Pilots who fly long distances by camera need a bare frame for a 7-inch FPV quadcopter. They fit their own motors, boards, camera, antennas and battery. They often break an arm far from a workshop, and want to replace it there without taking the electronics apart. The frame is sold at a middle price.

The maker is a small sheet-routing and machining shop. It stocks no carbon-fibre sheet, and its printers take no rubber-like plastics. About 1,000 frames are needed a year.

| Need | Target or limit |
|---|---|
| Propellers | four, 177.8 mm; at least 10 mm from the body in plan |
| Size | 430 mm at most across the diagonal; 50 mm high at most, without the owner's parts |
| Frame mass | 260 g at most |
| Motors | about 50 g, up to 35 mm across; four M3 screws on a 16 or 19 mm circle |
| Thrust | 20 N a motor; the motor lifts by 1 mm at most |
| Battery | 900 g, in 5 g turns (45 N); strapped on; its 16 x 8 mm plug passes into the body |
| Flight boards | 30.5 mm square pattern, M3; 20 mm of clear height |
| Video transmitter | 20 and 25.5 mm squares in M2, 30.5 mm square in M3; cooled by air |
| Camera | 19 mm wide, one M2 screw each side; damped, with tilt set by hand |
| Antennas | one 1/4-36 SMA socket; one receiver T antenna, up to 3.5 mm thick |
| Arm change | one hand driver; boards stay in place |
| Use | outdoors, with frequent hard landings |

**Design reasoning**

## What the loads ask for

The frame has no driven axis. It must hold four motors still and survive landings. Each motor pulls up with 20 N at the end of a long arm, so arm stiffness governs. The battery presses on its deck with 0.9 kg × 9.81 × 5 ≈ 44 N, taken as 45 N.

## How far out the motors sit

I use a true X, so that one arm serves all four corners. The propellers and the tail set its size.

| Motor to motor, diagonal | Result |
|---|---|
| 300 mm | propeller discs cut about 1 mm into the tail corners in plan |
| **340 mm** | 14 mm to the nearest part of the body, the antenna mount |
| 380 mm | free arm grows from 117.5 to 137.5 mm and lifts 1.6 times as far |

Each arm runs 24 mm past its motor axis. A 35 mm motor ends at 17.5 mm, so the arm's tip meets an obstacle before the motor does. From tip to tip this makes 388 mm.

## Arms that come out alone

| Layout | Verdict |
|---|---|
| X and body in one plate | one broken arm scraps the plate, and all boards come off |
| Two crossed beams, halved at the centre | 3 mm remains there: 20 × 170 / (15.5 × 3² / 6) = 146 MPa if a beam carries its own load; one break also costs two arms |
| **Four arms between two plates** | two screws free one arm |

The arm roots lie between a 3 mm main plate and a 3 mm clamp plate. Thrust levers the root: about 20 × 165 / 47.5 = 70 N upward at the main plate's lobe, and 50 N downward near the clamp plate's centre. The screws keep the plates together.

Each arm has one screw 45 mm out and another 27 mm from it. Both enter from below into press nuts in the main plate, so no board blocks the driver. Neighbouring roots stand 0.2 mm apart and steady each other.

A board screw and a post screw also cross each root. I give the root two forks that open inward, 6.2 mm wide for the board screw's head and 3.4 mm for the post screw. With its two screws out and the post screw eased half a turn, the arm slides out about 50 mm. Boards, posts and top plate stay.

## Arm thickness, and the sheet we can get

The arm tapers from 15.5 mm at the clamp to 12 mm at the neck. With an effective width of 14.4 mm, I = 14.4 × 6³ / 12 = 259 mm⁴. Lift is 20 × 117.5³ / (3 × E × 259).

| Arm | Lift at 20 N | Result |
|---|---|---|
| Carbon laminate, 5 mm (55 GPa) | 1.3 mm | too soft |
| **Carbon laminate, 6 mm** | 0.7 to 0.8 mm | meets the limit if the clamped root adds 0.24 mm at most; has to be bought in |
| Aluminium, 6 mm | 0.6 mm | four arms weigh 2,800 mm² × 6 × 2.7 × 4 = 181 g; frame too heavy |
| Phenolic laminate, 10.4 mm (8 GPa) | 1 mm | adds about 70 g to a phenolic frame of some 200 g; too heavy |
| Phenolic laminate, 6 mm | about 5 mm | in stock, but misses the limit |

Aluminium of 5 mm would break both the stiffness and the mass limit, with 1.03 mm and about 267 g. So all arms and plates are cut from bought-in carbon sheet. The shop routes it like its phenolic laminate, but must draw off the dust, which conducts and harms the lungs. What the bought-in sheet does to the middle price has to be worked out.

The phenolic in stock would fail in two more ways:

- An arm with a 50 g motor would ring near 40 Hz, which can upset the flight controller and bring the craft down on someone. In carbon it rings near 100 Hz.
- A 100 N push on an arm's tip gives 100 × 149 / (12.3 × 6² / 6) ≈ 200 MPa at the outer screw hole. Carbon bears about 500 MPa; phenolic breaks.

## The body: two decks and eight posts

The battery goes on top. Slung underneath, 900 g would take every landing. Eight posts hold the 2 mm top plate 25 mm above the main plate, which leaves 23 mm even over the tips of the arm screws. Away from the arms, both decks are about 35 mm wide, with ears to 39 mm at the end posts; a 3.2 mm hole at the nose posts would break out of the narrower edge.

Under the battery, the top plate is weakest at its tail windows, where 20 mm of width remains. With all 45 N at mid-span, stress is 45 × 60 / 4 / (20 × 2² / 6) = 51 MPa. The 2 mm pad stands 0.35 mm above the screw heads, so the battery rests on rubber.

## Holding the camera without more screws

Two upright plates stand 23 mm apart, with tabs in both decks. They are 25.1 mm high against 25 mm posts, so the top screws pinch them. With plates to ±0.05 and posts to ±0.03 mm, the pinch stays between 0.02 and 0.18 mm. Soft inserts take 2 mm a side and leave 19 mm for the camera. The camera's M2 screws hold its tilt by friction.

## Antennas and wires

A printed mount grips the two tail posts. It has a 6.7 mm hole for the SMA socket in a slanted wall, and two 4 mm eyes for the T antenna. Motor wires run along the arms, taped on. The battery lead drops through a 19 x 11 mm window. Four triangular vents lie under the video transmitter.

## Materials and processes at 1,000 a year

| Piece | Material | Process, and what it asks |
|---|---|---|
| 4 arms | carbon laminate, 6 mm, bought in | drilled and routed; length along the fibres |
| Main, clamp and top plates | carbon laminate, 3, 3 and 2 mm, bought in | drilled and routed; inside corners rounded |
| 2 camera plates | carbon laminate, 2 mm, bought in | routed with a small cutter; tab roots relieved |
| 2 camera inserts | TPU | injection moulded; 1° draft, no undercut |
| Antenna mount | PA12 | printed from powder, sleeves upright |
| 8 posts | aluminium 7075-T6 | turned, tapped at both ends, anodised black |
| Battery pad | EPDM rubber, 2 mm | die cut, self-adhesive |

Bought: 24 M3 button screws (eight of 14 mm, four of 18, twelve of 8) and eight M3 press nuts. One 2 mm hexagon driver fits every screw.

## Assembly and service

1. Press the nuts into the main plate from above.
2. Turn it over. Pin the first arm to the clamp plate with its screws, and drive these into their nuts.
3. Fit the posts, leaving the four long screws half a turn loose.
4. Turn it upright, slide in the other arms, two of them turned over, drive their screws, and tighten all the lower screws.
5. Press on the antenna mount. Stand the camera plates, with their inserts, in their slots.
6. Lower the top plate, drive its eight screws and stick on the pad.

The top screws get weak thread lock and the lower ones medium, so the top plate comes off first.

## Check against the brief

| Target | Verdict |
|---|---|
| Propeller to body, 10 mm | met: 14 mm |
| Diagonal, 430 mm | met: 388 mm |
| Height, 50 mm | met: 42.7 mm, from lower screw heads to pad |
| Mass, 260 g | met: 113 cm³ of carbon × 1.6 g/cm³ + 42 g for the rest = 223 g |
| Motor fit | met: radial slots cover 16 to 19 mm circles |
| Thrust, strength | met in the arms: at most 20 × 125 / (12.3 × 6² / 6) = 34 MPa, at the outer screw hole; main and clamp plates to be tested |
| Thrust, 1 mm lift | not shown: the free arm lifts 20 × 117.5³ / (3 × 55,000 × 259) = 0.76 mm; the clamp may add 0.24 mm at most, but a root that the plates don't stiffen adds 20 × 117.5² × 47.5 / (3 × 55,000 × 259) = 0.31 mm. The plates' help has to be worked out, then tested; if it falls short, the arm must be thicker |
| Battery | met for strength: 51 MPa of the 500 MPa carbon bears; the plug passes. Two pairs of windows, 13.5 mm long, take the straps; their hold in turns is to be tested |
| Boards and transmitter | met: all patterns; 23 mm clear. Cooling to be tested |
| Camera | met: 19 mm. Damping and hold of tilt to be tested |
| Antennas | met: 6.7 mm hole and 4 mm eyes |
| Arm change | met: one driver, boards in place |
| Outdoor use, hard landings | a 100 N push on the tip gives an arm about 200 MPa of the 500 MPa it bears; landings to be tested. Wet weather is not met: the blackened steel screws and nuts rust, the more so against carbon, and must become stainless |
| 1,000 a year, middle price | not costed; sheet, bought pieces and shop hours have to be priced before release |

Weak spots, not settled yet:

- The PA12 mount gives less in a crash than a rubbery one would. If it cracks in the landing tests, a bought-in rubbery one must replace it.
- The inserts have no barbs. They can fall out while the camera is off, so barbs or glue must be added.

Still open:

- The frame can't be released for sale or flight until its carbon arms and plates have passed the thrust and landing tests.

design.py (build123d, millimetres) builds the pieces and their assembly, and ends with product, the parts list, where each made piece names the folder of its shop programs. Its other words: bodies: what moves as one, the first standing still; joins: how the copies of a body hold; joints: a tree, each at 0 in the pose drawn; order: each copy with the way it comes from, and how far; show: about six seconds of the product at work; carries: the load of its use; yearly: how many are made in a year; spec: the ratings, loads, sizes and flows of such a product; tolerances: datums, sizes and fits that matter, by piece.

FILE: design.py
"""X points to the nose, y to the left, z up; the origin lies under the centre of the X.
An outline is a list of corners (x, y, radius)."""

from math import cos, radians, sin, sqrt

from build123d import *


# Materials
CARBON = "T700 carbon twill laminate"  # bought in: an arm lifts 0.8 at full thrust and rings at 100 Hz; the shop's phenolic has a seventh of the stiffness
MOUNT_PLASTIC = "PA12"
INSERT_PLASTIC = "TPU"
POST_METAL = "aluminium 7075-T6"
PAD_RUBBER = "rubber EPDM"  # self-adhesive sheet

# Layers
ARM_T = 6
MAIN_T = 3
CLAMP_T = 3
TOP_T = 2
PAD_T = 2
POST_L = 25

# Screws: ISO 7380 button heads, M3, and KF2-M3 broaching press nuts
M3 = 3
M3_PITCH = 0.5
M3_CLEAR = 3.2
M2_CLEAR = 2.2
HEAD_D, HEAD_H, HEAD_RIM, HEAD_FLAT = 5.7, 1.65, 0.25, 2.6
KEY_AF, KEY_DEPTH = 2, 1.1
SHORT_SCREW_L = 8
ARM_SCREW_L = 14
LONG_SCREW_L = 18
NUT_D, NUT_H = 5.56, 1.5
NUT_SEAT_D, NUT_SHANK_L = 4.22, 1.53  # the seat and shank of a KF2-M3
NUT_KNURL_BITE = 0.08  # its knurl is 4.68 across and cuts its own grooves; drawn as a plain tight shank
LEAD_IN = 0.3

# Heights: the frame rests on the screw heads under its clamp plate
CLAMP_Z = HEAD_H
ARM_Z = CLAMP_Z + CLAMP_T
MAIN_Z = ARM_Z + ARM_T
FLOOR_Z = MAIN_Z + MAIN_T
TOP_Z = FLOOR_Z + POST_L
DECK_Z = TOP_Z + TOP_T

# The X
WHEELBASE = 340
ARM_ANGLE = 45
MOTOR_R = WHEELBASE / 2
LOBE_R, LOBE_W, LOBE_CHAMFER = 52.5, 15.5, 3.5
LOBE_HALF = LOBE_W / 2
WAIST_Y, WAIST_RADIUS = 25, 32
SHOULDER_X, SHOULDER_Y = 36, 13.5  # the rear arms and the clamp plate repeat it aft
REAR_SHOULDER_X = -38
OUTER_SCREW_R = 45
INNER_SCREW = (8, 19.5)

# Arm
NECK_BACK, NECK_HALF = 18, 6
MOTOR_PAD_BACK, MOTOR_PAD_AHEAD, MOTOR_PAD_HALF, MOTOR_PAD_WAIST = 7.5, 8, 12.5, 11
TIP_AHEAD, TIP_HALF = 24, 3.5
MOTOR_CIRCLES = (16, 19)  # the 16 x 16 and 19 x 19 motor patterns: four M3 screws on these circles
SHAFT_RELIEF_D = 8
TIP_WINDOW_AHEAD, TIP_WINDOW_L, TIP_WINDOW_W = 15, 13, 7
BUTT_GAP = 0.2  # between neighbouring roots; the play of the screws lets them be pushed together
PRONG_END = 6.5
STACK_FORK_W = 6.2  # clears the head of a stack screw
POST_FORK_W = 3.4  # clears the middle post's screw

# Posts
POST_D = 5
POST_THREAD_L, POST_DRILL_L, POST_MOUTH_D, POST_CHAMFER = 7.5, 10, 3.2, 0.2
NOSE_POST = (66.5, 16.5)
MID_POST = (31.5, 16)
TAIL_POST = (-91.5, 15)

# Main plate, clamp plate and top plate
NOSE_X, TAIL_X = 71.5, -96
EAR_HALF = 19.5
BODY_HALF, DECK_HALF = 17, 17.5
STACK_PITCH = 30.5  # the 30.5 x 30.5 board stack, M3
VTX_X = -61
VTX_PATTERNS = ((20, M2_CLEAR), (25.5, M2_CLEAR), (30.5, M3_CLEAR))  # the three square video transmitter patterns
VENT_APEX, VENT_BASE = 5, 14
CORNER_R = 1.2
CLAMP_DRAIN_D = 6
CLAMP_END_X = 32

# Camera cage: 23 between the plates, and 19 between the inserts for a micro camera on M2 screws
CAMERA_SPACE = 23
CAMERA_PLATE_T = 2
CAMERA_X = 61
CAGE_FRONT_X, CAGE_WAIST_X = 69.5, 51
TABS = ((43.5, 5), (59.5, 7.5))  # place and length
TAB_PLAY = 0.1
TAB_END_PLAYS = (0.3, TAB_PLAY)  # the front tabs alone locate the plates fore and aft
CAGE_PINCH = 0.1  # the plates are this much taller than the posts: the top screws spring both decks over their shoulders
CAGE_FOOT, CAGE_HEAD = -CAGE_PINCH / 2, POST_L + CAGE_PINCH / 2
RELIEF_D, RELIEF_INSET = 1.5, (0.65, 0.3)  # dog-bones take a slot's corners out and leave a flat at each end
TAB_RELIEF_D, TAB_TIP_R = 1.6, 0.5  # let the tabs find their slots and the shoulders seat
INSERT_SIZE, INSERT_R = 11, 2
INSERT_GRIP = 0.3
INSERT_DRAFT = 1
INSERT_LIP, INSERT_FLANGE_T = 1, 2
CAMERA_SEAT_D, CAMERA_SEAT_H = 10, 0.3
INSERT_POCKET, INSERT_POCKET_DEPTH, INSERT_SLOT_L = 7.5, 1.5, 4.5

# Antenna mount, measured from the foot of the tail posts
SLEEVE_D = 9
SLEEVE_BORE, SLEEVE_L = 6, POST_L - 0.3  # lets the top plate seat on the posts
SLEEVE_SLIT = 0.8  # faces the centre line, and makes each sleeve a pair of spring jaws
SLEEVE_GRIP = 0.3  # three ribs stand this much closer than the post is thick, and press on it with about 40 N each
RIB_W, RIB_LEAD_ANGLE = 1.5, 40
CHEEK_T, CHEEK_Y = 3, 17
EYE_BACK, EYE_D, EYE_BORE = 21, 9, 4
SMA_WALL_BACK, SMA_WALL_Z, SMA_WALL_ANGLE, SMA_WALL_L, SMA_WALL_T = 12.5, 17, 42, 11.5, 3
SMA_D = 6.7  # takes an SMA bulkhead socket, 1/4-36
TIE_BARS = ((8, 4.5), (19, 3.5))  # place and width
TIE_BAR_T = 2

SIDES = (1, -1)
QUARTERS = ((1, 1), (-1, 1), (-1, -1), (1, -1))
CAMERA_PLATE_Y = (CAMERA_SPACE + CAMERA_PLATE_T) / 2


def on_arm(along, across=0):
    """The frame's x, y of a place on the front left arm."""
    c, s = cos(radians(ARM_ANGLE)), sin(radians(ARM_ANGLE))
    return along * c - across * s, along * s + across * c


def in_arm(x, y):
    """The front left arm's own along, across of a place in the frame."""
    c, s = cos(radians(ARM_ANGLE)), sin(radians(ARM_ANGLE))
    return x * c + y * s, y * c - x * s


def both_sides(*places):
    return [(x, side * y) for x, y in places for side in SIDES]


def all_quarters(*places):
    return [(i * x, j * y) for i, j in QUARTERS for x, y in places]


def mirrored_aft(corners):
    return [(-x, y, r) for x, y, r in reversed(corners)]


def mirrored_right(corners):
    return [(x, -y, r) for x, y, r in reversed(corners) if y]


def shape(corners):
    """The face inside an outline."""
    with BuildSketch(mode=Mode.PRIVATE) as sketch:
        with BuildLine():
            FilletPolyline([(x, y) for x, y, _ in corners], radius=[r for _, _, r in corners], close=True)
        make_face()
    face = sketch.face()
    return face if face.normal_at().Z > 0 else -face


def symmetric(left):
    """The face whose left half has this outline."""
    return shape(left + mirrored_right(left))


def pair(left):
    """A window left of the centre line and its twin on the right."""
    return [shape(left), shape(mirrored_right(left))]


ARM_SCREWS = all_quarters(on_arm(OUTER_SCREW_R), INNER_SCREW)
MID_POSTS = all_quarters(MID_POST)
END_POSTS = both_sides(NOSE_POST, TAIL_POST)
POSTS = MID_POSTS + END_POSTS
STACK_HOLES = all_quarters((STACK_PITCH / 2, STACK_PITCH / 2))
TAB_SLOTS = [(x, side * CAMERA_PLATE_Y, length + play, CAMERA_PLATE_T + TAB_PLAY) for (x, length), play in zip(TABS, TAB_END_PLAYS) for side in SIDES]

# The corners that the arm's root and the two plates round it share
LOBE_FLANK = LOBE_HALF * sqrt(2)
SHOULDER = (SHOULDER_X, SHOULDER_X - LOBE_FLANK, 4)
WAIST = (WAIST_Y - LOBE_FLANK, WAIST_Y, WAIST_RADIUS)
LOBE = [
    SHOULDER,
    (*on_arm(LOBE_R - LOBE_CHAMFER, -LOBE_HALF), 2),
    (*on_arm(LOBE_R, LOBE_CHAMFER - LOBE_HALF), 2),
    (*on_arm(LOBE_R, LOBE_HALF - LOBE_CHAMFER), 2),
    (*on_arm(LOBE_R - LOBE_CHAMFER, LOBE_HALF), 2),
    WAIST,
]

# Arm: the left edge from the tip to the clamp
ARM_BLADE = [
    (MOTOR_R + TIP_AHEAD, TIP_HALF, 3.5),
    (MOTOR_R + MOTOR_PAD_AHEAD, MOTOR_PAD_HALF, 6),
    (MOTOR_R, MOTOR_PAD_WAIST, 12),
    (MOTOR_R - MOTOR_PAD_BACK, MOTOR_PAD_HALF, 5),
    (MOTOR_R - NECK_BACK, NECK_HALF, 16),
    (LOBE_R - LOBE_CHAMFER, LOBE_HALF, 0),
]
STACK_FORK_END = in_arm(*STACK_HOLES[0])[0] + STACK_FORK_W / 2
POST_ALONG, POST_ACROSS = in_arm(*MID_POST)
POST_FORK_IN, POST_FORK_OUT = POST_ACROSS + POST_FORK_W / 2, POST_ACROSS - POST_FORK_W / 2
BUTT = BUTT_GAP / 2
# Two prongs butt on the neighbours; the forks open inward, so the arm slides off the stack and post screws
ARM_ROOT = [
    (*in_arm(*WAIST[:2]), WAIST_RADIUS),
    (*in_arm(BUTT, WAIST_Y), 0.4),
    (*in_arm(BUTT, PRONG_END), 0.8),
    (*in_arm(PRONG_END - STACK_FORK_W / sqrt(2), PRONG_END), 2),
    (STACK_FORK_END, STACK_FORK_W / 2, 3),
    (STACK_FORK_END, -STACK_FORK_W / 2, 3),
    (*in_arm(PRONG_END, PRONG_END - STACK_FORK_W / sqrt(2)), 2),
    (*in_arm(PRONG_END, BUTT), 0.8),
    (*in_arm(BUTT - POST_FORK_IN * sqrt(2), BUTT), 2),
    (POST_ALONG + POST_FORK_W / 2, POST_FORK_IN, 1.6),
    (POST_ALONG + POST_FORK_W / 2, POST_FORK_OUT, 1.6),
    (*in_arm(SHOULDER_Y - POST_FORK_OUT * sqrt(2), SHOULDER_Y), 0.6),
    (*in_arm(SHOULDER_X, SHOULDER_Y), 1.5),
    (*in_arm(*SHOULDER[:2]), SHOULDER[2]),
]
TIP_WINDOW_X = MOTOR_R + TIP_WINDOW_AHEAD
TIP_WINDOW = [(TIP_WINDOW_X + TIP_WINDOW_L / 2, 0, 1.3), (TIP_WINDOW_X, TIP_WINDOW_W / 2, 1.5), (TIP_WINDOW_X - TIP_WINDOW_L / 2, 0, 1.3)]

# Main plate: the left edge from nose to tail, and the windows
MAIN_EDGE = [
    (68, 7.5, 1.5), (NOSE_X, 10, 1.5), (NOSE_X, 17, 1.5), (69, EAR_HALF, 1.5), (57.5, EAR_HALF, 1.5), (55, BODY_HALF, 1.5),
    (SHOULDER_X, BODY_HALF, 6), *LOBE, *mirrored_aft(LOBE[1:]), (REAR_SHOULDER_X, -REAR_SHOULDER_X - LOBE_FLANK, 4), (REAR_SHOULDER_X, EAR_HALF, 5),
    (-47, EAR_HALF, 1.5), (-49.5, BODY_HALF, 1.5), (-71, BODY_HALF, 1.5), (-73.5, EAR_HALF, 1.5),
    (-93.5, EAR_HALF, 2), (TAIL_X, 17, 2), (TAIL_X, 11, 2), (-91.5, 6.5, 2),
]
CROSS_WINDOW = [(11.5, 6.5, 1.5), (9.5, 8.5, 1.5), (3, 8.5, 1.5), (0, 5.5, 1)]
CROSS_WAIST_X = 5.5
TIE_WINDOW = [(33.5, 2, CORNER_R), (33.5, 4.5, 1.5), (29.5, 8.5, 1.5), (26, 5.5, 1), (19.5, 5.5, CORNER_R), (19.5, 2, CORNER_R)]
VENT = [(VENT_APEX, 0, CORNER_R), (VENT_BASE, VENT_APEX - VENT_BASE, CORNER_R), (VENT_BASE, VENT_BASE - VENT_APEX, CORNER_R)]

# Clamp plate: the front left quarter
CLAMP_EDGE = [(CLAMP_END_X, SHOULDER_Y - (SHOULDER_X - CLAMP_END_X), 3), (SHOULDER_X, SHOULDER_Y, 1.5), *LOBE]

# Top plate: the left edge from nose to tail, and the windows
TOP_EDGE = [
    (66, 10, 1.5), (NOSE_X, 13, 1.5), (NOSE_X, 17, 1.5), (69, EAR_HALF, 1.5), (57.5, EAR_HALF, 1.5), (55, BODY_HALF, 1.5),
    (41, BODY_HALF, 1.5), (38.5, EAR_HALF, 1.5), (26.5, EAR_HALF, 1.5), (24.5, DECK_HALF, 1.5),
    (-24.5, DECK_HALF, 1.5), (-26.5, EAR_HALF, 1.5), (-36.5, EAR_HALF, 1.5), (-38.5, DECK_HALF, 1.5),
    (-76.5, DECK_HALF, 1.5), (-79, EAR_HALF, 1.5), (-93.5, EAR_HALF, 2), (TAIL_X, 17, 2), (TAIL_X, 11, 2), (-87.5, 5, 2),
]
NOSE_WINDOW = [(60, 3.5, 1.5), (55, 8.5, CORNER_R), (46.5, 0, CORNER_R)]
LEAD_HALF, LEAD_REAR_X = 5.5, 22.5
LEAD_WINDOW = [(41.5, LEAD_HALF, 2), (LEAD_REAR_X, LEAD_HALF, 2)]
STRAP_SLOT = [(15.5, 4.5, CORNER_R), (15.5, 10, CORNER_R), (2, 10, CORNER_R), (2, 4.5, CORNER_R)]
TAIL_WINDOW = [(-53.5, 2, CORNER_R), (-53.5, 9.5, CORNER_R), (-67, 9.5, CORNER_R), (-67, 2, CORNER_R)]

# Battery pad: the left edge from the notch for the battery lead to the tail, and the windows
PAD_EDGE = [
    (LEAD_REAR_X, LEAD_HALF, 1), (33.5, LEAD_HALF, 1), (33.5, 10, 1), (23, DECK_HALF, 2), (-12, DECK_HALF, 2), (-22, 12.5, 2),
    (-35, 12.5, 2), (-39.5, 16, 2), (-73, 14, 2), (-77, 8, 2),
]
PAD_WINDOW = [(16.5, 3, 1), (16.5, 10.5, 1), (0.5, 10.5, 1), (-2.5, 7, 1), (-13, 7, 1.5), (-13, 3, 1.5)]
PAD_TAIL_WINDOW = [
    (-49, 3, 1), (-36, 3, 1.5), (-36, 7, 1.5), (-50, 7, 1), (-53, 10, 1), (-65, 10, 1), (-67.5, 7, 1), (-71.5, 7, 1.5), (-71.5, 3, 1.5), (-62, 3, 1),
]

# Camera plate, drawn in the frame's x and the height over the main plate
CAGE_FRONT = [(CAGE_FRONT_X - 2.5, CAGE_FOOT, 1), (CAGE_FRONT_X, 4, 4), (CAGE_FRONT_X, POST_L - 4, 4), (CAGE_FRONT_X - 2.5, CAGE_HEAD, 1)]
CAGE_REAR_X = TABS[0][0] - TABS[0][1] / 2
CAGE_REAR = [(CAGE_REAR_X, CAGE_HEAD, 0), (CAGE_REAR_X, 23.5, 1), (CAGE_WAIST_X, 14.5, 4), (CAGE_WAIST_X, 8, 3), (CAGE_REAR_X, 2.5, 1), (CAGE_REAR_X, CAGE_FOOT, 0)]
CAGE_WINDOW = [(53.5, 18.5, 1), (53.5, 22.5, 1), (46.5, 22.5, 1), (51, 18.5, 1)]

# Antenna mount: a cheek between the eye and the slanted wall
CHEEK_EDGE = [(-EYE_BACK, 0, 0), (0, 0, 0), (0, SLEEVE_L, 0), (-4, SLEEVE_L, 0), (-SMA_WALL_BACK, SMA_WALL_Z, 0.5), (-9.5, 10, 4), (-16.5, 5.5, 2), (-EYE_BACK, 5.5, 0)]


def tab_slots():
    """The four dog-boned slots that take the camera plates' tabs."""
    with BuildSketch(mode=Mode.PRIVATE) as slots:
        for x, y, length, width in TAB_SLOTS:
            with Locations((x, y)):
                Rectangle(length, width)
                with GridLocations(length - 2 * RELIEF_INSET[0], width - 2 * RELIEF_INSET[1], 2, 2):
                    Circle(RELIEF_D / 2)
    return slots.sketch


def make_arm():
    """Along x, the way of the fibres, from the frame's centre. Turned over, it is the arm of the other hand."""
    small, large = MOTOR_CIRCLES
    with BuildPart() as arm:
        with BuildSketch():
            add(shape(ARM_BLADE + ARM_ROOT + mirrored_right(ARM_BLADE)))
            add(symmetric(TIP_WINDOW), mode=Mode.SUBTRACT)
            with Locations((MOTOR_R, 0)):
                Circle(SHAFT_RELIEF_D / 2, mode=Mode.SUBTRACT)
                with PolarLocations((small + large) / 4, 4, start_angle=45):
                    SlotCenterToCenter((large - small) / 2, M3_CLEAR, mode=Mode.SUBTRACT)
        extrude(amount=ARM_T)
        with Locations(Plane.XY.offset(ARM_T)), Locations((OUTER_SCREW_R, 0), in_arm(*INNER_SCREW)):
            CounterSinkHole(M3_CLEAR / 2, M3_CLEAR / 2 + LEAD_IN, counter_sink_angle=90)
    return arm.part


def make_main_plate():
    with BuildPart() as plate:
        with BuildSketch():
            add(symmetric(MAIN_EDGE))
            cross = [(CROSS_WAIST_X, 0, 1), *CROSS_WINDOW]
            add(symmetric(cross + mirrored_aft(cross[:-1])), mode=Mode.SUBTRACT)
            add(pair(TIE_WINDOW) + pair(mirrored_aft(TIE_WINDOW)), mode=Mode.SUBTRACT)
            vent = shape(VENT)
            with Locations((VTX_X, 0)), PolarLocations(0, 4):
                add(vent, mode=Mode.SUBTRACT)
            add(tab_slots(), mode=Mode.SUBTRACT)
        extrude(amount=MAIN_T)
        with Locations(*ARM_SCREWS):
            Hole(NUT_SEAT_D / 2)
        with Locations(*POSTS, *STACK_HOLES):
            Hole(M3_CLEAR / 2)
        for pitch, d in VTX_PATTERNS:
            with Locations((VTX_X, 0)), GridLocations(pitch, pitch, 2, 2):
                Hole(d / 2)
    return plate.part


def make_clamp_plate():
    """Its upper face, from which the screws go in, is the frame's underside."""
    with BuildPart() as plate:
        with BuildSketch():
            add(symmetric(CLAMP_EDGE + mirrored_aft(CLAMP_EDGE)))
            Circle(CLAMP_DRAIN_D / 2, mode=Mode.SUBTRACT)
        extrude(amount=CLAMP_T)
        with Locations(Plane.XY.offset(CLAMP_T)), Locations(*ARM_SCREWS, *MID_POSTS):
            CounterSinkHole(M3_CLEAR / 2, M3_CLEAR / 2 + LEAD_IN, counter_sink_angle=90)
        with Locations(*STACK_HOLES):  # the stack screws go in through these
            Hole(STACK_FORK_W / 2)
    return plate.part


def make_top_plate():
    with BuildPart() as plate:
        with BuildSketch():
            add(symmetric(TOP_EDGE))
            add([symmetric(NOSE_WINDOW), symmetric(LEAD_WINDOW), *pair(STRAP_SLOT), *pair(TAIL_WINDOW)], mode=Mode.SUBTRACT)
            add(tab_slots(), mode=Mode.SUBTRACT)
        extrude(amount=TOP_T)
        with Locations(Plane.XY.offset(TOP_T)), Locations(*POSTS):
            CounterSinkHole(M3_CLEAR / 2, M3_CLEAR / 2 + LEAD_IN, counter_sink_angle=90)
    return plate.part


def make_camera_plate():
    with BuildPart() as plate:
        with BuildSketch():
            add(shape(CAGE_FRONT + CAGE_REAR))
            for x, length in TABS:
                for root, tip in ((CAGE_FOOT, -MAIN_T), (CAGE_HEAD, POST_L + TOP_T)):
                    add(shape([(x - length / 2, root, 0), (x + length / 2, root, 0), (x + length / 2, tip, TAB_TIP_R), (x - length / 2, tip, TAB_TIP_R)]))
            reliefs = [x + side * (length + TAB_RELIEF_D) / 2 for x, length in TABS for side in SIDES]
            with Locations(*[(x, z) for x in reliefs if x > CAGE_REAR_X for z in (CAGE_FOOT, CAGE_HEAD)]):
                Circle(TAB_RELIEF_D / 2, mode=Mode.SUBTRACT)
            add(shape(CAGE_WINDOW), mode=Mode.SUBTRACT)
            with Locations((CAMERA_X, POST_L / 2)):
                RectangleRounded(INSERT_SIZE, INSERT_SIZE, INSERT_R, mode=Mode.SUBTRACT)
        extrude(amount=CAMERA_PLATE_T)
    return plate.part


def make_camera_insert():
    """Stands on the round seat that grips the camera. The tight spigot is pushed into the camera plate, and the camera keeps the flange against it."""
    shoulder, end = Plane.XY.offset(INSERT_FLANGE_T), Plane.XY.offset(INSERT_FLANGE_T + CAMERA_PLATE_T)
    with BuildPart() as insert:
        with BuildSketch(shoulder):
            RectangleRounded(INSERT_SIZE + 2 * INSERT_LIP, INSERT_SIZE + 2 * INSERT_LIP, INSERT_R + INSERT_LIP)
        extrude(amount=CAMERA_SEAT_H - INSERT_FLANGE_T, taper=INSERT_DRAFT)
        Cone(CAMERA_SEAT_D / 2 - CAMERA_SEAT_H, CAMERA_SEAT_D / 2, CAMERA_SEAT_H, align=(Align.CENTER, Align.CENTER, Align.MIN))
        with BuildSketch(shoulder):
            RectangleRounded(INSERT_SIZE + INSERT_GRIP, INSERT_SIZE + INSERT_GRIP, INSERT_R + INSERT_GRIP / 2)
        extrude(amount=CAMERA_PLATE_T, taper=INSERT_DRAFT)
        chamfer(insert.edges().group_by(Axis.Z)[-1], LEAD_IN)
        with BuildSketch(end):
            RectangleRounded(INSERT_POCKET, INSERT_POCKET, CORNER_R)
        extrude(amount=-INSERT_POCKET_DEPTH, taper=INSERT_DRAFT, mode=Mode.SUBTRACT)
        with BuildSketch(shoulder):
            SlotOverall(INSERT_SLOT_L, M2_CLEAR)
        extrude(amount=INSERT_FLANGE_T, both=True, taper=-INSERT_DRAFT, mode=Mode.SUBTRACT)
    return insert.part


def make_post():
    with BuildPart() as post:
        Cylinder(POST_D / 2, POST_L, align=(Align.CENTER, Align.CENTER, Align.MIN))
        chamfer(post.edges().filter_by(GeomType.CIRCLE), POST_CHAMFER)
        for end in (Plane.XY.offset(POST_L), Plane.XY.reverse()):
            with Locations(end):
                CounterSinkHole(M3 / 2, POST_MOUTH_D / 2, POST_THREAD_L, 90)
                Hole((M3 - M3_PITCH) / 2, POST_DRILL_L)
    return post.part


def make_antenna_mount():
    """Two sleeves on the tail posts carry a slanted wall for the video antenna and two eyes for the receiver's T antenna."""
    sleeves = [Location((0, side * TAIL_POST[1]), side * 90) for side in SIDES]
    rib_r = (POST_D - SLEEVE_GRIP) / 2
    slope = Plane((-SMA_WALL_BACK, 0, SMA_WALL_Z)).rotated((0, -SMA_WALL_ANGLE, 0))
    with BuildPart() as mount:
        with BuildSketch(Plane.XZ.offset(CHEEK_Y - CHEEK_T)):
            add(shape(CHEEK_EDGE))
            with Locations((-EYE_BACK, EYE_D / 2)):
                Circle(EYE_D / 2)
                Circle(EYE_BORE / 2, mode=Mode.SUBTRACT)
        extrude(amount=CHEEK_T)
        mirror(about=Plane.XZ)
        with BuildSketch(slope):
            Rectangle(SMA_WALL_L, 2 * (CHEEK_Y - CHEEK_T), align=(Align.MIN, Align.CENTER))
            with Locations((SMA_WALL_L / 2, 0)):
                Circle(SMA_D / 2, mode=Mode.SUBTRACT)
        extrude(amount=-SMA_WALL_T)
        with BuildSketch():
            for back, width in TIE_BARS:
                with Locations((-back, 0)):
                    Rectangle(width, 2 * (CHEEK_Y - CHEEK_T))
        extrude(amount=TIE_BAR_T)
        with BuildSketch(), Locations(*sleeves):
            Circle(SLEEVE_D / 2)
        extrude(amount=SLEEVE_L)
        with BuildSketch(), Locations(*sleeves):
            Circle(SLEEVE_BORE / 2)
            with PolarLocations(rib_r, 3):
                Rectangle(SLEEVE_BORE / 2, RIB_W, align=(Align.MIN, Align.CENTER), mode=Mode.SUBTRACT)
            Rectangle(SLEEVE_D / 2 + LEAD_IN, SLEEVE_SLIT, align=(Align.MAX, Align.CENTER))
        extrude(amount=SLEEVE_L, mode=Mode.SUBTRACT)
        with Locations(Plane.XY.reverse()), Locations(*both_sides((0, TAIL_POST[1]))):
            CounterSinkHole(rib_r - LEAD_IN, SLEEVE_BORE / 2 + LEAD_IN, counter_sink_angle=RIB_LEAD_ANGLE)
    return mount.part


def make_battery_pad():
    with BuildPart() as pad:
        with BuildSketch():
            add(symmetric(PAD_EDGE))
            add([*pair(PAD_WINDOW), symmetric(PAD_TAIL_WINDOW)], mode=Mode.SUBTRACT)
        extrude(amount=PAD_T)
    return pad.part


def make_screw(length):
    with BuildPart() as screw:
        with BuildSketch(Plane.XZ):
            with BuildLine():
                Polyline((HEAD_FLAT / 2, HEAD_H), (0, HEAD_H), (0, -length), (M3 / 2 - LEAD_IN, -length), (M3 / 2, LEAD_IN - length), (M3 / 2, 0), (HEAD_D / 2, 0), (HEAD_D / 2, HEAD_RIM))
                RadiusArc((HEAD_D / 2, HEAD_RIM), (HEAD_FLAT / 2, HEAD_H), -HEAD_D / 2)
            make_face()
        revolve(axis=Axis.Z)
        with BuildSketch(Plane.XY.offset(HEAD_H)):
            RegularPolygon(KEY_AF / 2, 6, major_radius=False)
        extrude(amount=-KEY_DEPTH, mode=Mode.SUBTRACT)
    return screw.part


def make_press_nut():
    with BuildPart() as nut:
        Cylinder(NUT_D / 2, NUT_H, align=(Align.CENTER, Align.CENTER, Align.MIN))
        Cylinder((NUT_SEAT_D + NUT_KNURL_BITE) / 2, NUT_SHANK_L, align=(Align.CENTER, Align.CENTER, Align.MAX))
        chamfer(nut.edges().sort_by(Axis.Z)[0], LEAD_IN)
        Hole(M3 / 2)
    return nut.part


def arm_place(i, j):
    """The front left and rear right arms lie face up, the other two turned over."""
    heading = Rotation(0, 0, (ARM_ANGLE if i > 0 else 180 - ARM_ANGLE) * j)
    return Location((0, 0, ARM_Z)) * heading if i == j else Location((0, 0, MAIN_Z)) * heading * Rotation(180, 0, 0)


if __name__ == "__main__":
    arm, post, nut = make_arm(), make_post(), make_press_nut()
    camera_plate, insert = make_camera_plate(), make_camera_insert()
    short_screw, arm_screw, long_screw = make_screw(SHORT_SCREW_L), make_screw(ARM_SCREW_L), make_screw(LONG_SCREW_L)
    from_below = (180, 0, 0)
    assembly = Compound(children=[
        Location((0, 0, ARM_Z), from_below) * make_clamp_plate(),  # Clamp plate-1
        *[Location((x, y, FLOOR_Z)) * nut for x, y in ARM_SCREWS],  # Press nut
        *[arm_place(i, j) * arm for i, j in QUARTERS],  # Arm
        Location((0, 0, MAIN_Z)) * make_main_plate(),  # Main plate-1
        *[Location((x, y, CLAMP_Z), from_below) * arm_screw for x, y in ARM_SCREWS],  # Arm screw, thread lock
        *[Location((x, y, FLOOR_Z)) * post for x, y in POSTS],  # Post
        *[Location((x, y, CLAMP_Z), from_below) * long_screw for x, y in MID_POSTS],  # Long post screw, thread lock
        *[Location((x, y, MAIN_Z), from_below) * short_screw for x, y in END_POSTS],  # Post screw, thread lock
        Location((TAIL_POST[0], 0, FLOOR_Z)) * make_antenna_mount(),  # Antenna mount-1
        *[Location((0, side * CAMERA_PLATE_Y + CAMERA_PLATE_T / 2, FLOOR_Z), (90, 0, 0)) * camera_plate for side in SIDES],  # Camera plate
        *[Location((CAMERA_X, side * (CAMERA_SPACE / 2 - INSERT_FLANGE_T), FLOOR_Z + POST_L / 2), (-90 * side, 0, 0)) * insert for side in SIDES],  # Camera insert
        Location((0, 0, TOP_Z)) * make_top_plate(),  # Top plate-1
        *[Location((x, y, DECK_Z)) * short_screw for x, y in POSTS],  # Post screw, thread lock
        Location((0, 0, DECK_Z)) * make_battery_pad(),  # Battery pad-1
    ])


def copies(name, first, last):
    return [f"{name}-{n}" for n in range(first, last + 1)]


BATTERY_NEWTONS = 45  # estimated: a six-cell pack of 900 g at 5 g
THRUST_NEWTONS = 20  # estimated: a 2807 motor with a 7-inch propeller at full throttle
UP, DOWN = [0, 0, 1], [0, 0, -1]
GENERAL = "ISO 2768-fK"
POST_FACE_R = (POST_D + M3) / 4
SHEET = {"material": CARBON, "finish": "#202126 plastic"}
ARM_SCREW, LONG_SCREW, POST_SCREW = "Arm screw, thread lock", "Long post screw, thread lock", "Post screw, thread lock"
NUT_THREADS = [{"male": False, "d": M3, "pitch": M3_PITCH, "from": [0, 0, NUT_H], "to": [0, 0, -NUT_SHANK_L]}]
POST_THREADS = [{"male": False, "d": M3, "pitch": M3_PITCH, "from": [0, 0, a], "to": [0, 0, b]} for a, b in ((0, POST_THREAD_L), (POST_L, POST_L - POST_THREAD_L))]

# The kit has no drives, boards or cables, and nothing in it moves in flight. The joints are the hand moves of an arm change:
# two screws come out from below, and the arm slides from the clamp while posts, stack and top plate stay in place.
# The screw of the post beside the arm is also eased half a turn, and has no joint here
SCREW_OUT = 360 * ARM_SCREW_L / M3_PITCH  # a screw leaves its nut after seven turns and is then only drawn out
ARM_OUT = 50
BODIES, JOINTS, SCREW_JOINTS, ARM_JOINTS, ARM_WAYS = {}, [], [], [], {}
for n, (corner, (i, j)) in enumerate(zip(("front left", "rear left", "rear right", "front right"), QUARTERS), 1):
    screws = {f"{corner} outer screw": 2 * n - 1, f"{corner} inner screw": 2 * n}
    for name, k in screws.items():
        BODIES[name] = [f"{ARM_SCREW}-{k}"]
        JOINTS.append({"name": name, "type": "screw", "on": "frame", "moves": name, "at": [*ARM_SCREWS[k - 1], FLOOR_Z], "axis": DOWN,
                       "pitch": M3_PITCH, "range": [0, SCREW_OUT], "comes_out": True, "lifted": True})
    x, y = on_arm(1)
    ARM_WAYS[n] = [i * x, j * y, 0]
    BODIES[f"{corner} arm"] = [f"Arm-{n}"]
    JOINTS.append({"name": f"{corner} arm release", "type": "slide", "on": "frame", "moves": f"{corner} arm", "at": [*ARM_SCREWS[2 * n - 2], ARM_Z + ARM_T / 2],
                   "axis": ARM_WAYS[n], "range": [0, ARM_OUT], "after": dict.fromkeys(screws, SCREW_OUT), "comes_out": True, "lifted": True,
                   "holds_by": [f"{ARM_SCREW}-{2 * n - 1}", f"Arm-{n}"]})
    SCREW_JOINTS += screws
    ARM_JOINTS.append(f"{corner} arm release")

product = {
    "name": "7-inch FPV quadcopter frame",
    "yearly": 1000,
    "pieces": {
        "Arm": {"folder": "arm", **SHEET},
        "Main plate": {"folder": "main_plate", **SHEET},
        "Clamp plate": {"folder": "clamp_plate", **SHEET},
        "Top plate": {"folder": "top_plate", **SHEET},
        "Camera plate": {"folder": "camera_plate", **SHEET},
        "Camera insert": {"folder": "camera_insert", "material": INSERT_PLASTIC, "finish": "#1d1e23 plastic"},
        "Antenna mount": {"folder": "antenna_mount", "material": MOUNT_PLASTIC, "finish": "#1d1e23 plastic"},
        "Post": {"folder": "post", "material": POST_METAL, "finish": "black anodised", "threads": POST_THREADS},
        "Battery pad": {"folder": "battery_pad", "material": PAD_RUBBER, "finish": "black rubber"},
        ARM_SCREW: {"bought": f"ISO7380 M3x{ARM_SCREW_L}", "finish": "blackened steel"},
        LONG_SCREW: {"bought": f"ISO7380 M3x{LONG_SCREW_L}", "finish": "blackened steel"},
        POST_SCREW: {"bought": f"ISO7380 M3x{SHORT_SCREW_L}", "finish": "blackened steel"},
        "Press nut": {"bought": "knurled broaching press nut KF2-M3", "material": "free-cutting steel 11SMnPb30", "finish": "blackened steel", "threads": NUT_THREADS},
    },
    "bodies": {"frame": ["Main plate-1"], **BODIES},
    "joints": JOINTS,
    "show": [
        {"move": dict.fromkeys(SCREW_JOINTS, SCREW_OUT), "seconds": 1.5},
        {"move": dict.fromkeys(ARM_JOINTS, ARM_OUT), "seconds": 1.5},
        {"move": dict.fromkeys(ARM_JOINTS, 0), "seconds": 1.5},
        {"move": dict.fromkeys(SCREW_JOINTS, 0), "seconds": 1.5},
    ],
    "joins": [
        *[[nut, "Main plate-1", "press"] for nut in copies("Press nut", 1, 8)],
        *[[f"Camera insert-{n}", f"Camera plate-{n}", "press"] for n in (1, 2)],
        *[["Antenna mount-1", post, "press"] for post in copies("Post", 7, 8)],  # its slit sleeves spring open over them
        ["Battery pad-1", "Top plate-1", "glue"],  # its own adhesive
    ],
    "order": [
        {"put": ["Main plate-1"]},
        {"put": copies("Press nut", 1, 8), "from": UP, "travel": 10},
        # The main plate is held upside down by its tail. Two screws pin the first arm to the clamp plate, and their tips find the nut seats
        {"group": "first arm", "steps": [
            {"put": ["Clamp plate-1"]}, {"put": copies(ARM_SCREW, 1, 2), "from": DOWN, "travel": 20}, {"put": ["Arm-1"], "from": UP, "travel": 15}]},
        {"put": ["@first arm"], "from": DOWN, "travel": 15},
        # One hand holds a post while the other drives its screw; once seated, the friction of its foot keeps it from turning
        *[step for n, screw in enumerate(copies(LONG_SCREW, 1, 4) + copies(POST_SCREW, 1, 4), 1) for step in (
            {"put": [f"Post-{n}"], "from": UP, "travel": 15},
            {"put": [screw], "from": DOWN, "travel": 25},
        )],
        # Turned upright, the clamp plate hangs on its screws, which stay half a turn loose until all arms are in.
        # Each arm slides in between the plates until its fork meets the post's screw and its prongs meet the neighbours
        *[step for n in (2, 3, 4) for step in (
            {"put": [f"Arm-{n}"], "from": ARM_WAYS[n], "travel": ARM_OUT},
            {"put": copies(ARM_SCREW, 2 * n - 1, 2 * n), "from": DOWN, "travel": 20},
        )],
        {"put": ["Antenna mount-1"], "from": UP, "travel": 30},
        *[step for n, side in enumerate(SIDES, 1) for step in (
            {"group": f"cage side {n}", "steps": [{"put": [f"Camera plate-{n}"]}, {"put": [f"Camera insert-{n}"], "from": [0, -side, 0], "travel": 8}]},
            {"put": [f"@cage side {n}"], "from": UP, "travel": 35},
        )],
        {"put": ["Top plate-1"], "from": UP, "travel": 15},
        {"put": copies(POST_SCREW, 5, 12), "from": UP, "travel": 15},  # weak thread lock here and medium below, so that these come out first
        {"put": ["Battery pad-1"], "from": UP, "travel": 10},
    ],
    "tolerances": {
        **{name: {"general": GENERAL} for name in ("Arm", "Main plate", "Clamp plate", "Top plate")},
        # These two heights keep the camera plates pinched, by 0.02 at the least
        "Camera plate": {"general": GENERAL, "datums": [[CAGE_WAIST_X, CAGE_FOOT, CAMERA_PLATE_T / 2]], "features": [{"at": [CAGE_WAIST_X, CAGE_HEAD, CAMERA_PLATE_T / 2], "place": 0.05}]},
        "Post": {"general": GENERAL, "datums": [[POST_FACE_R, 0, 0]], "features": [{"at": [POST_FACE_R, 0, POST_L], "place": 0.03}]},
    },
    "carries": [{"on": ["Battery pad-1"], "newtons": BATTERY_NEWTONS}],
    "spec": {
        "grams": 223,
        "use": "outdoor",
        "mates": [["Main plate-1", f"holes {STACK_PITCH}"], *[["Arm-1", f"PCD {d}"] for d in MOTOR_CIRCLES]],
        "loads": [{"on": f"Arm-{n}", "newtons": THRUST_NEWTONS, "way": UP, "at": [x, y, MAIN_Z]} for n, (x, y) in enumerate(all_quarters(on_arm(MOTOR_R)), 1)],
    },
}
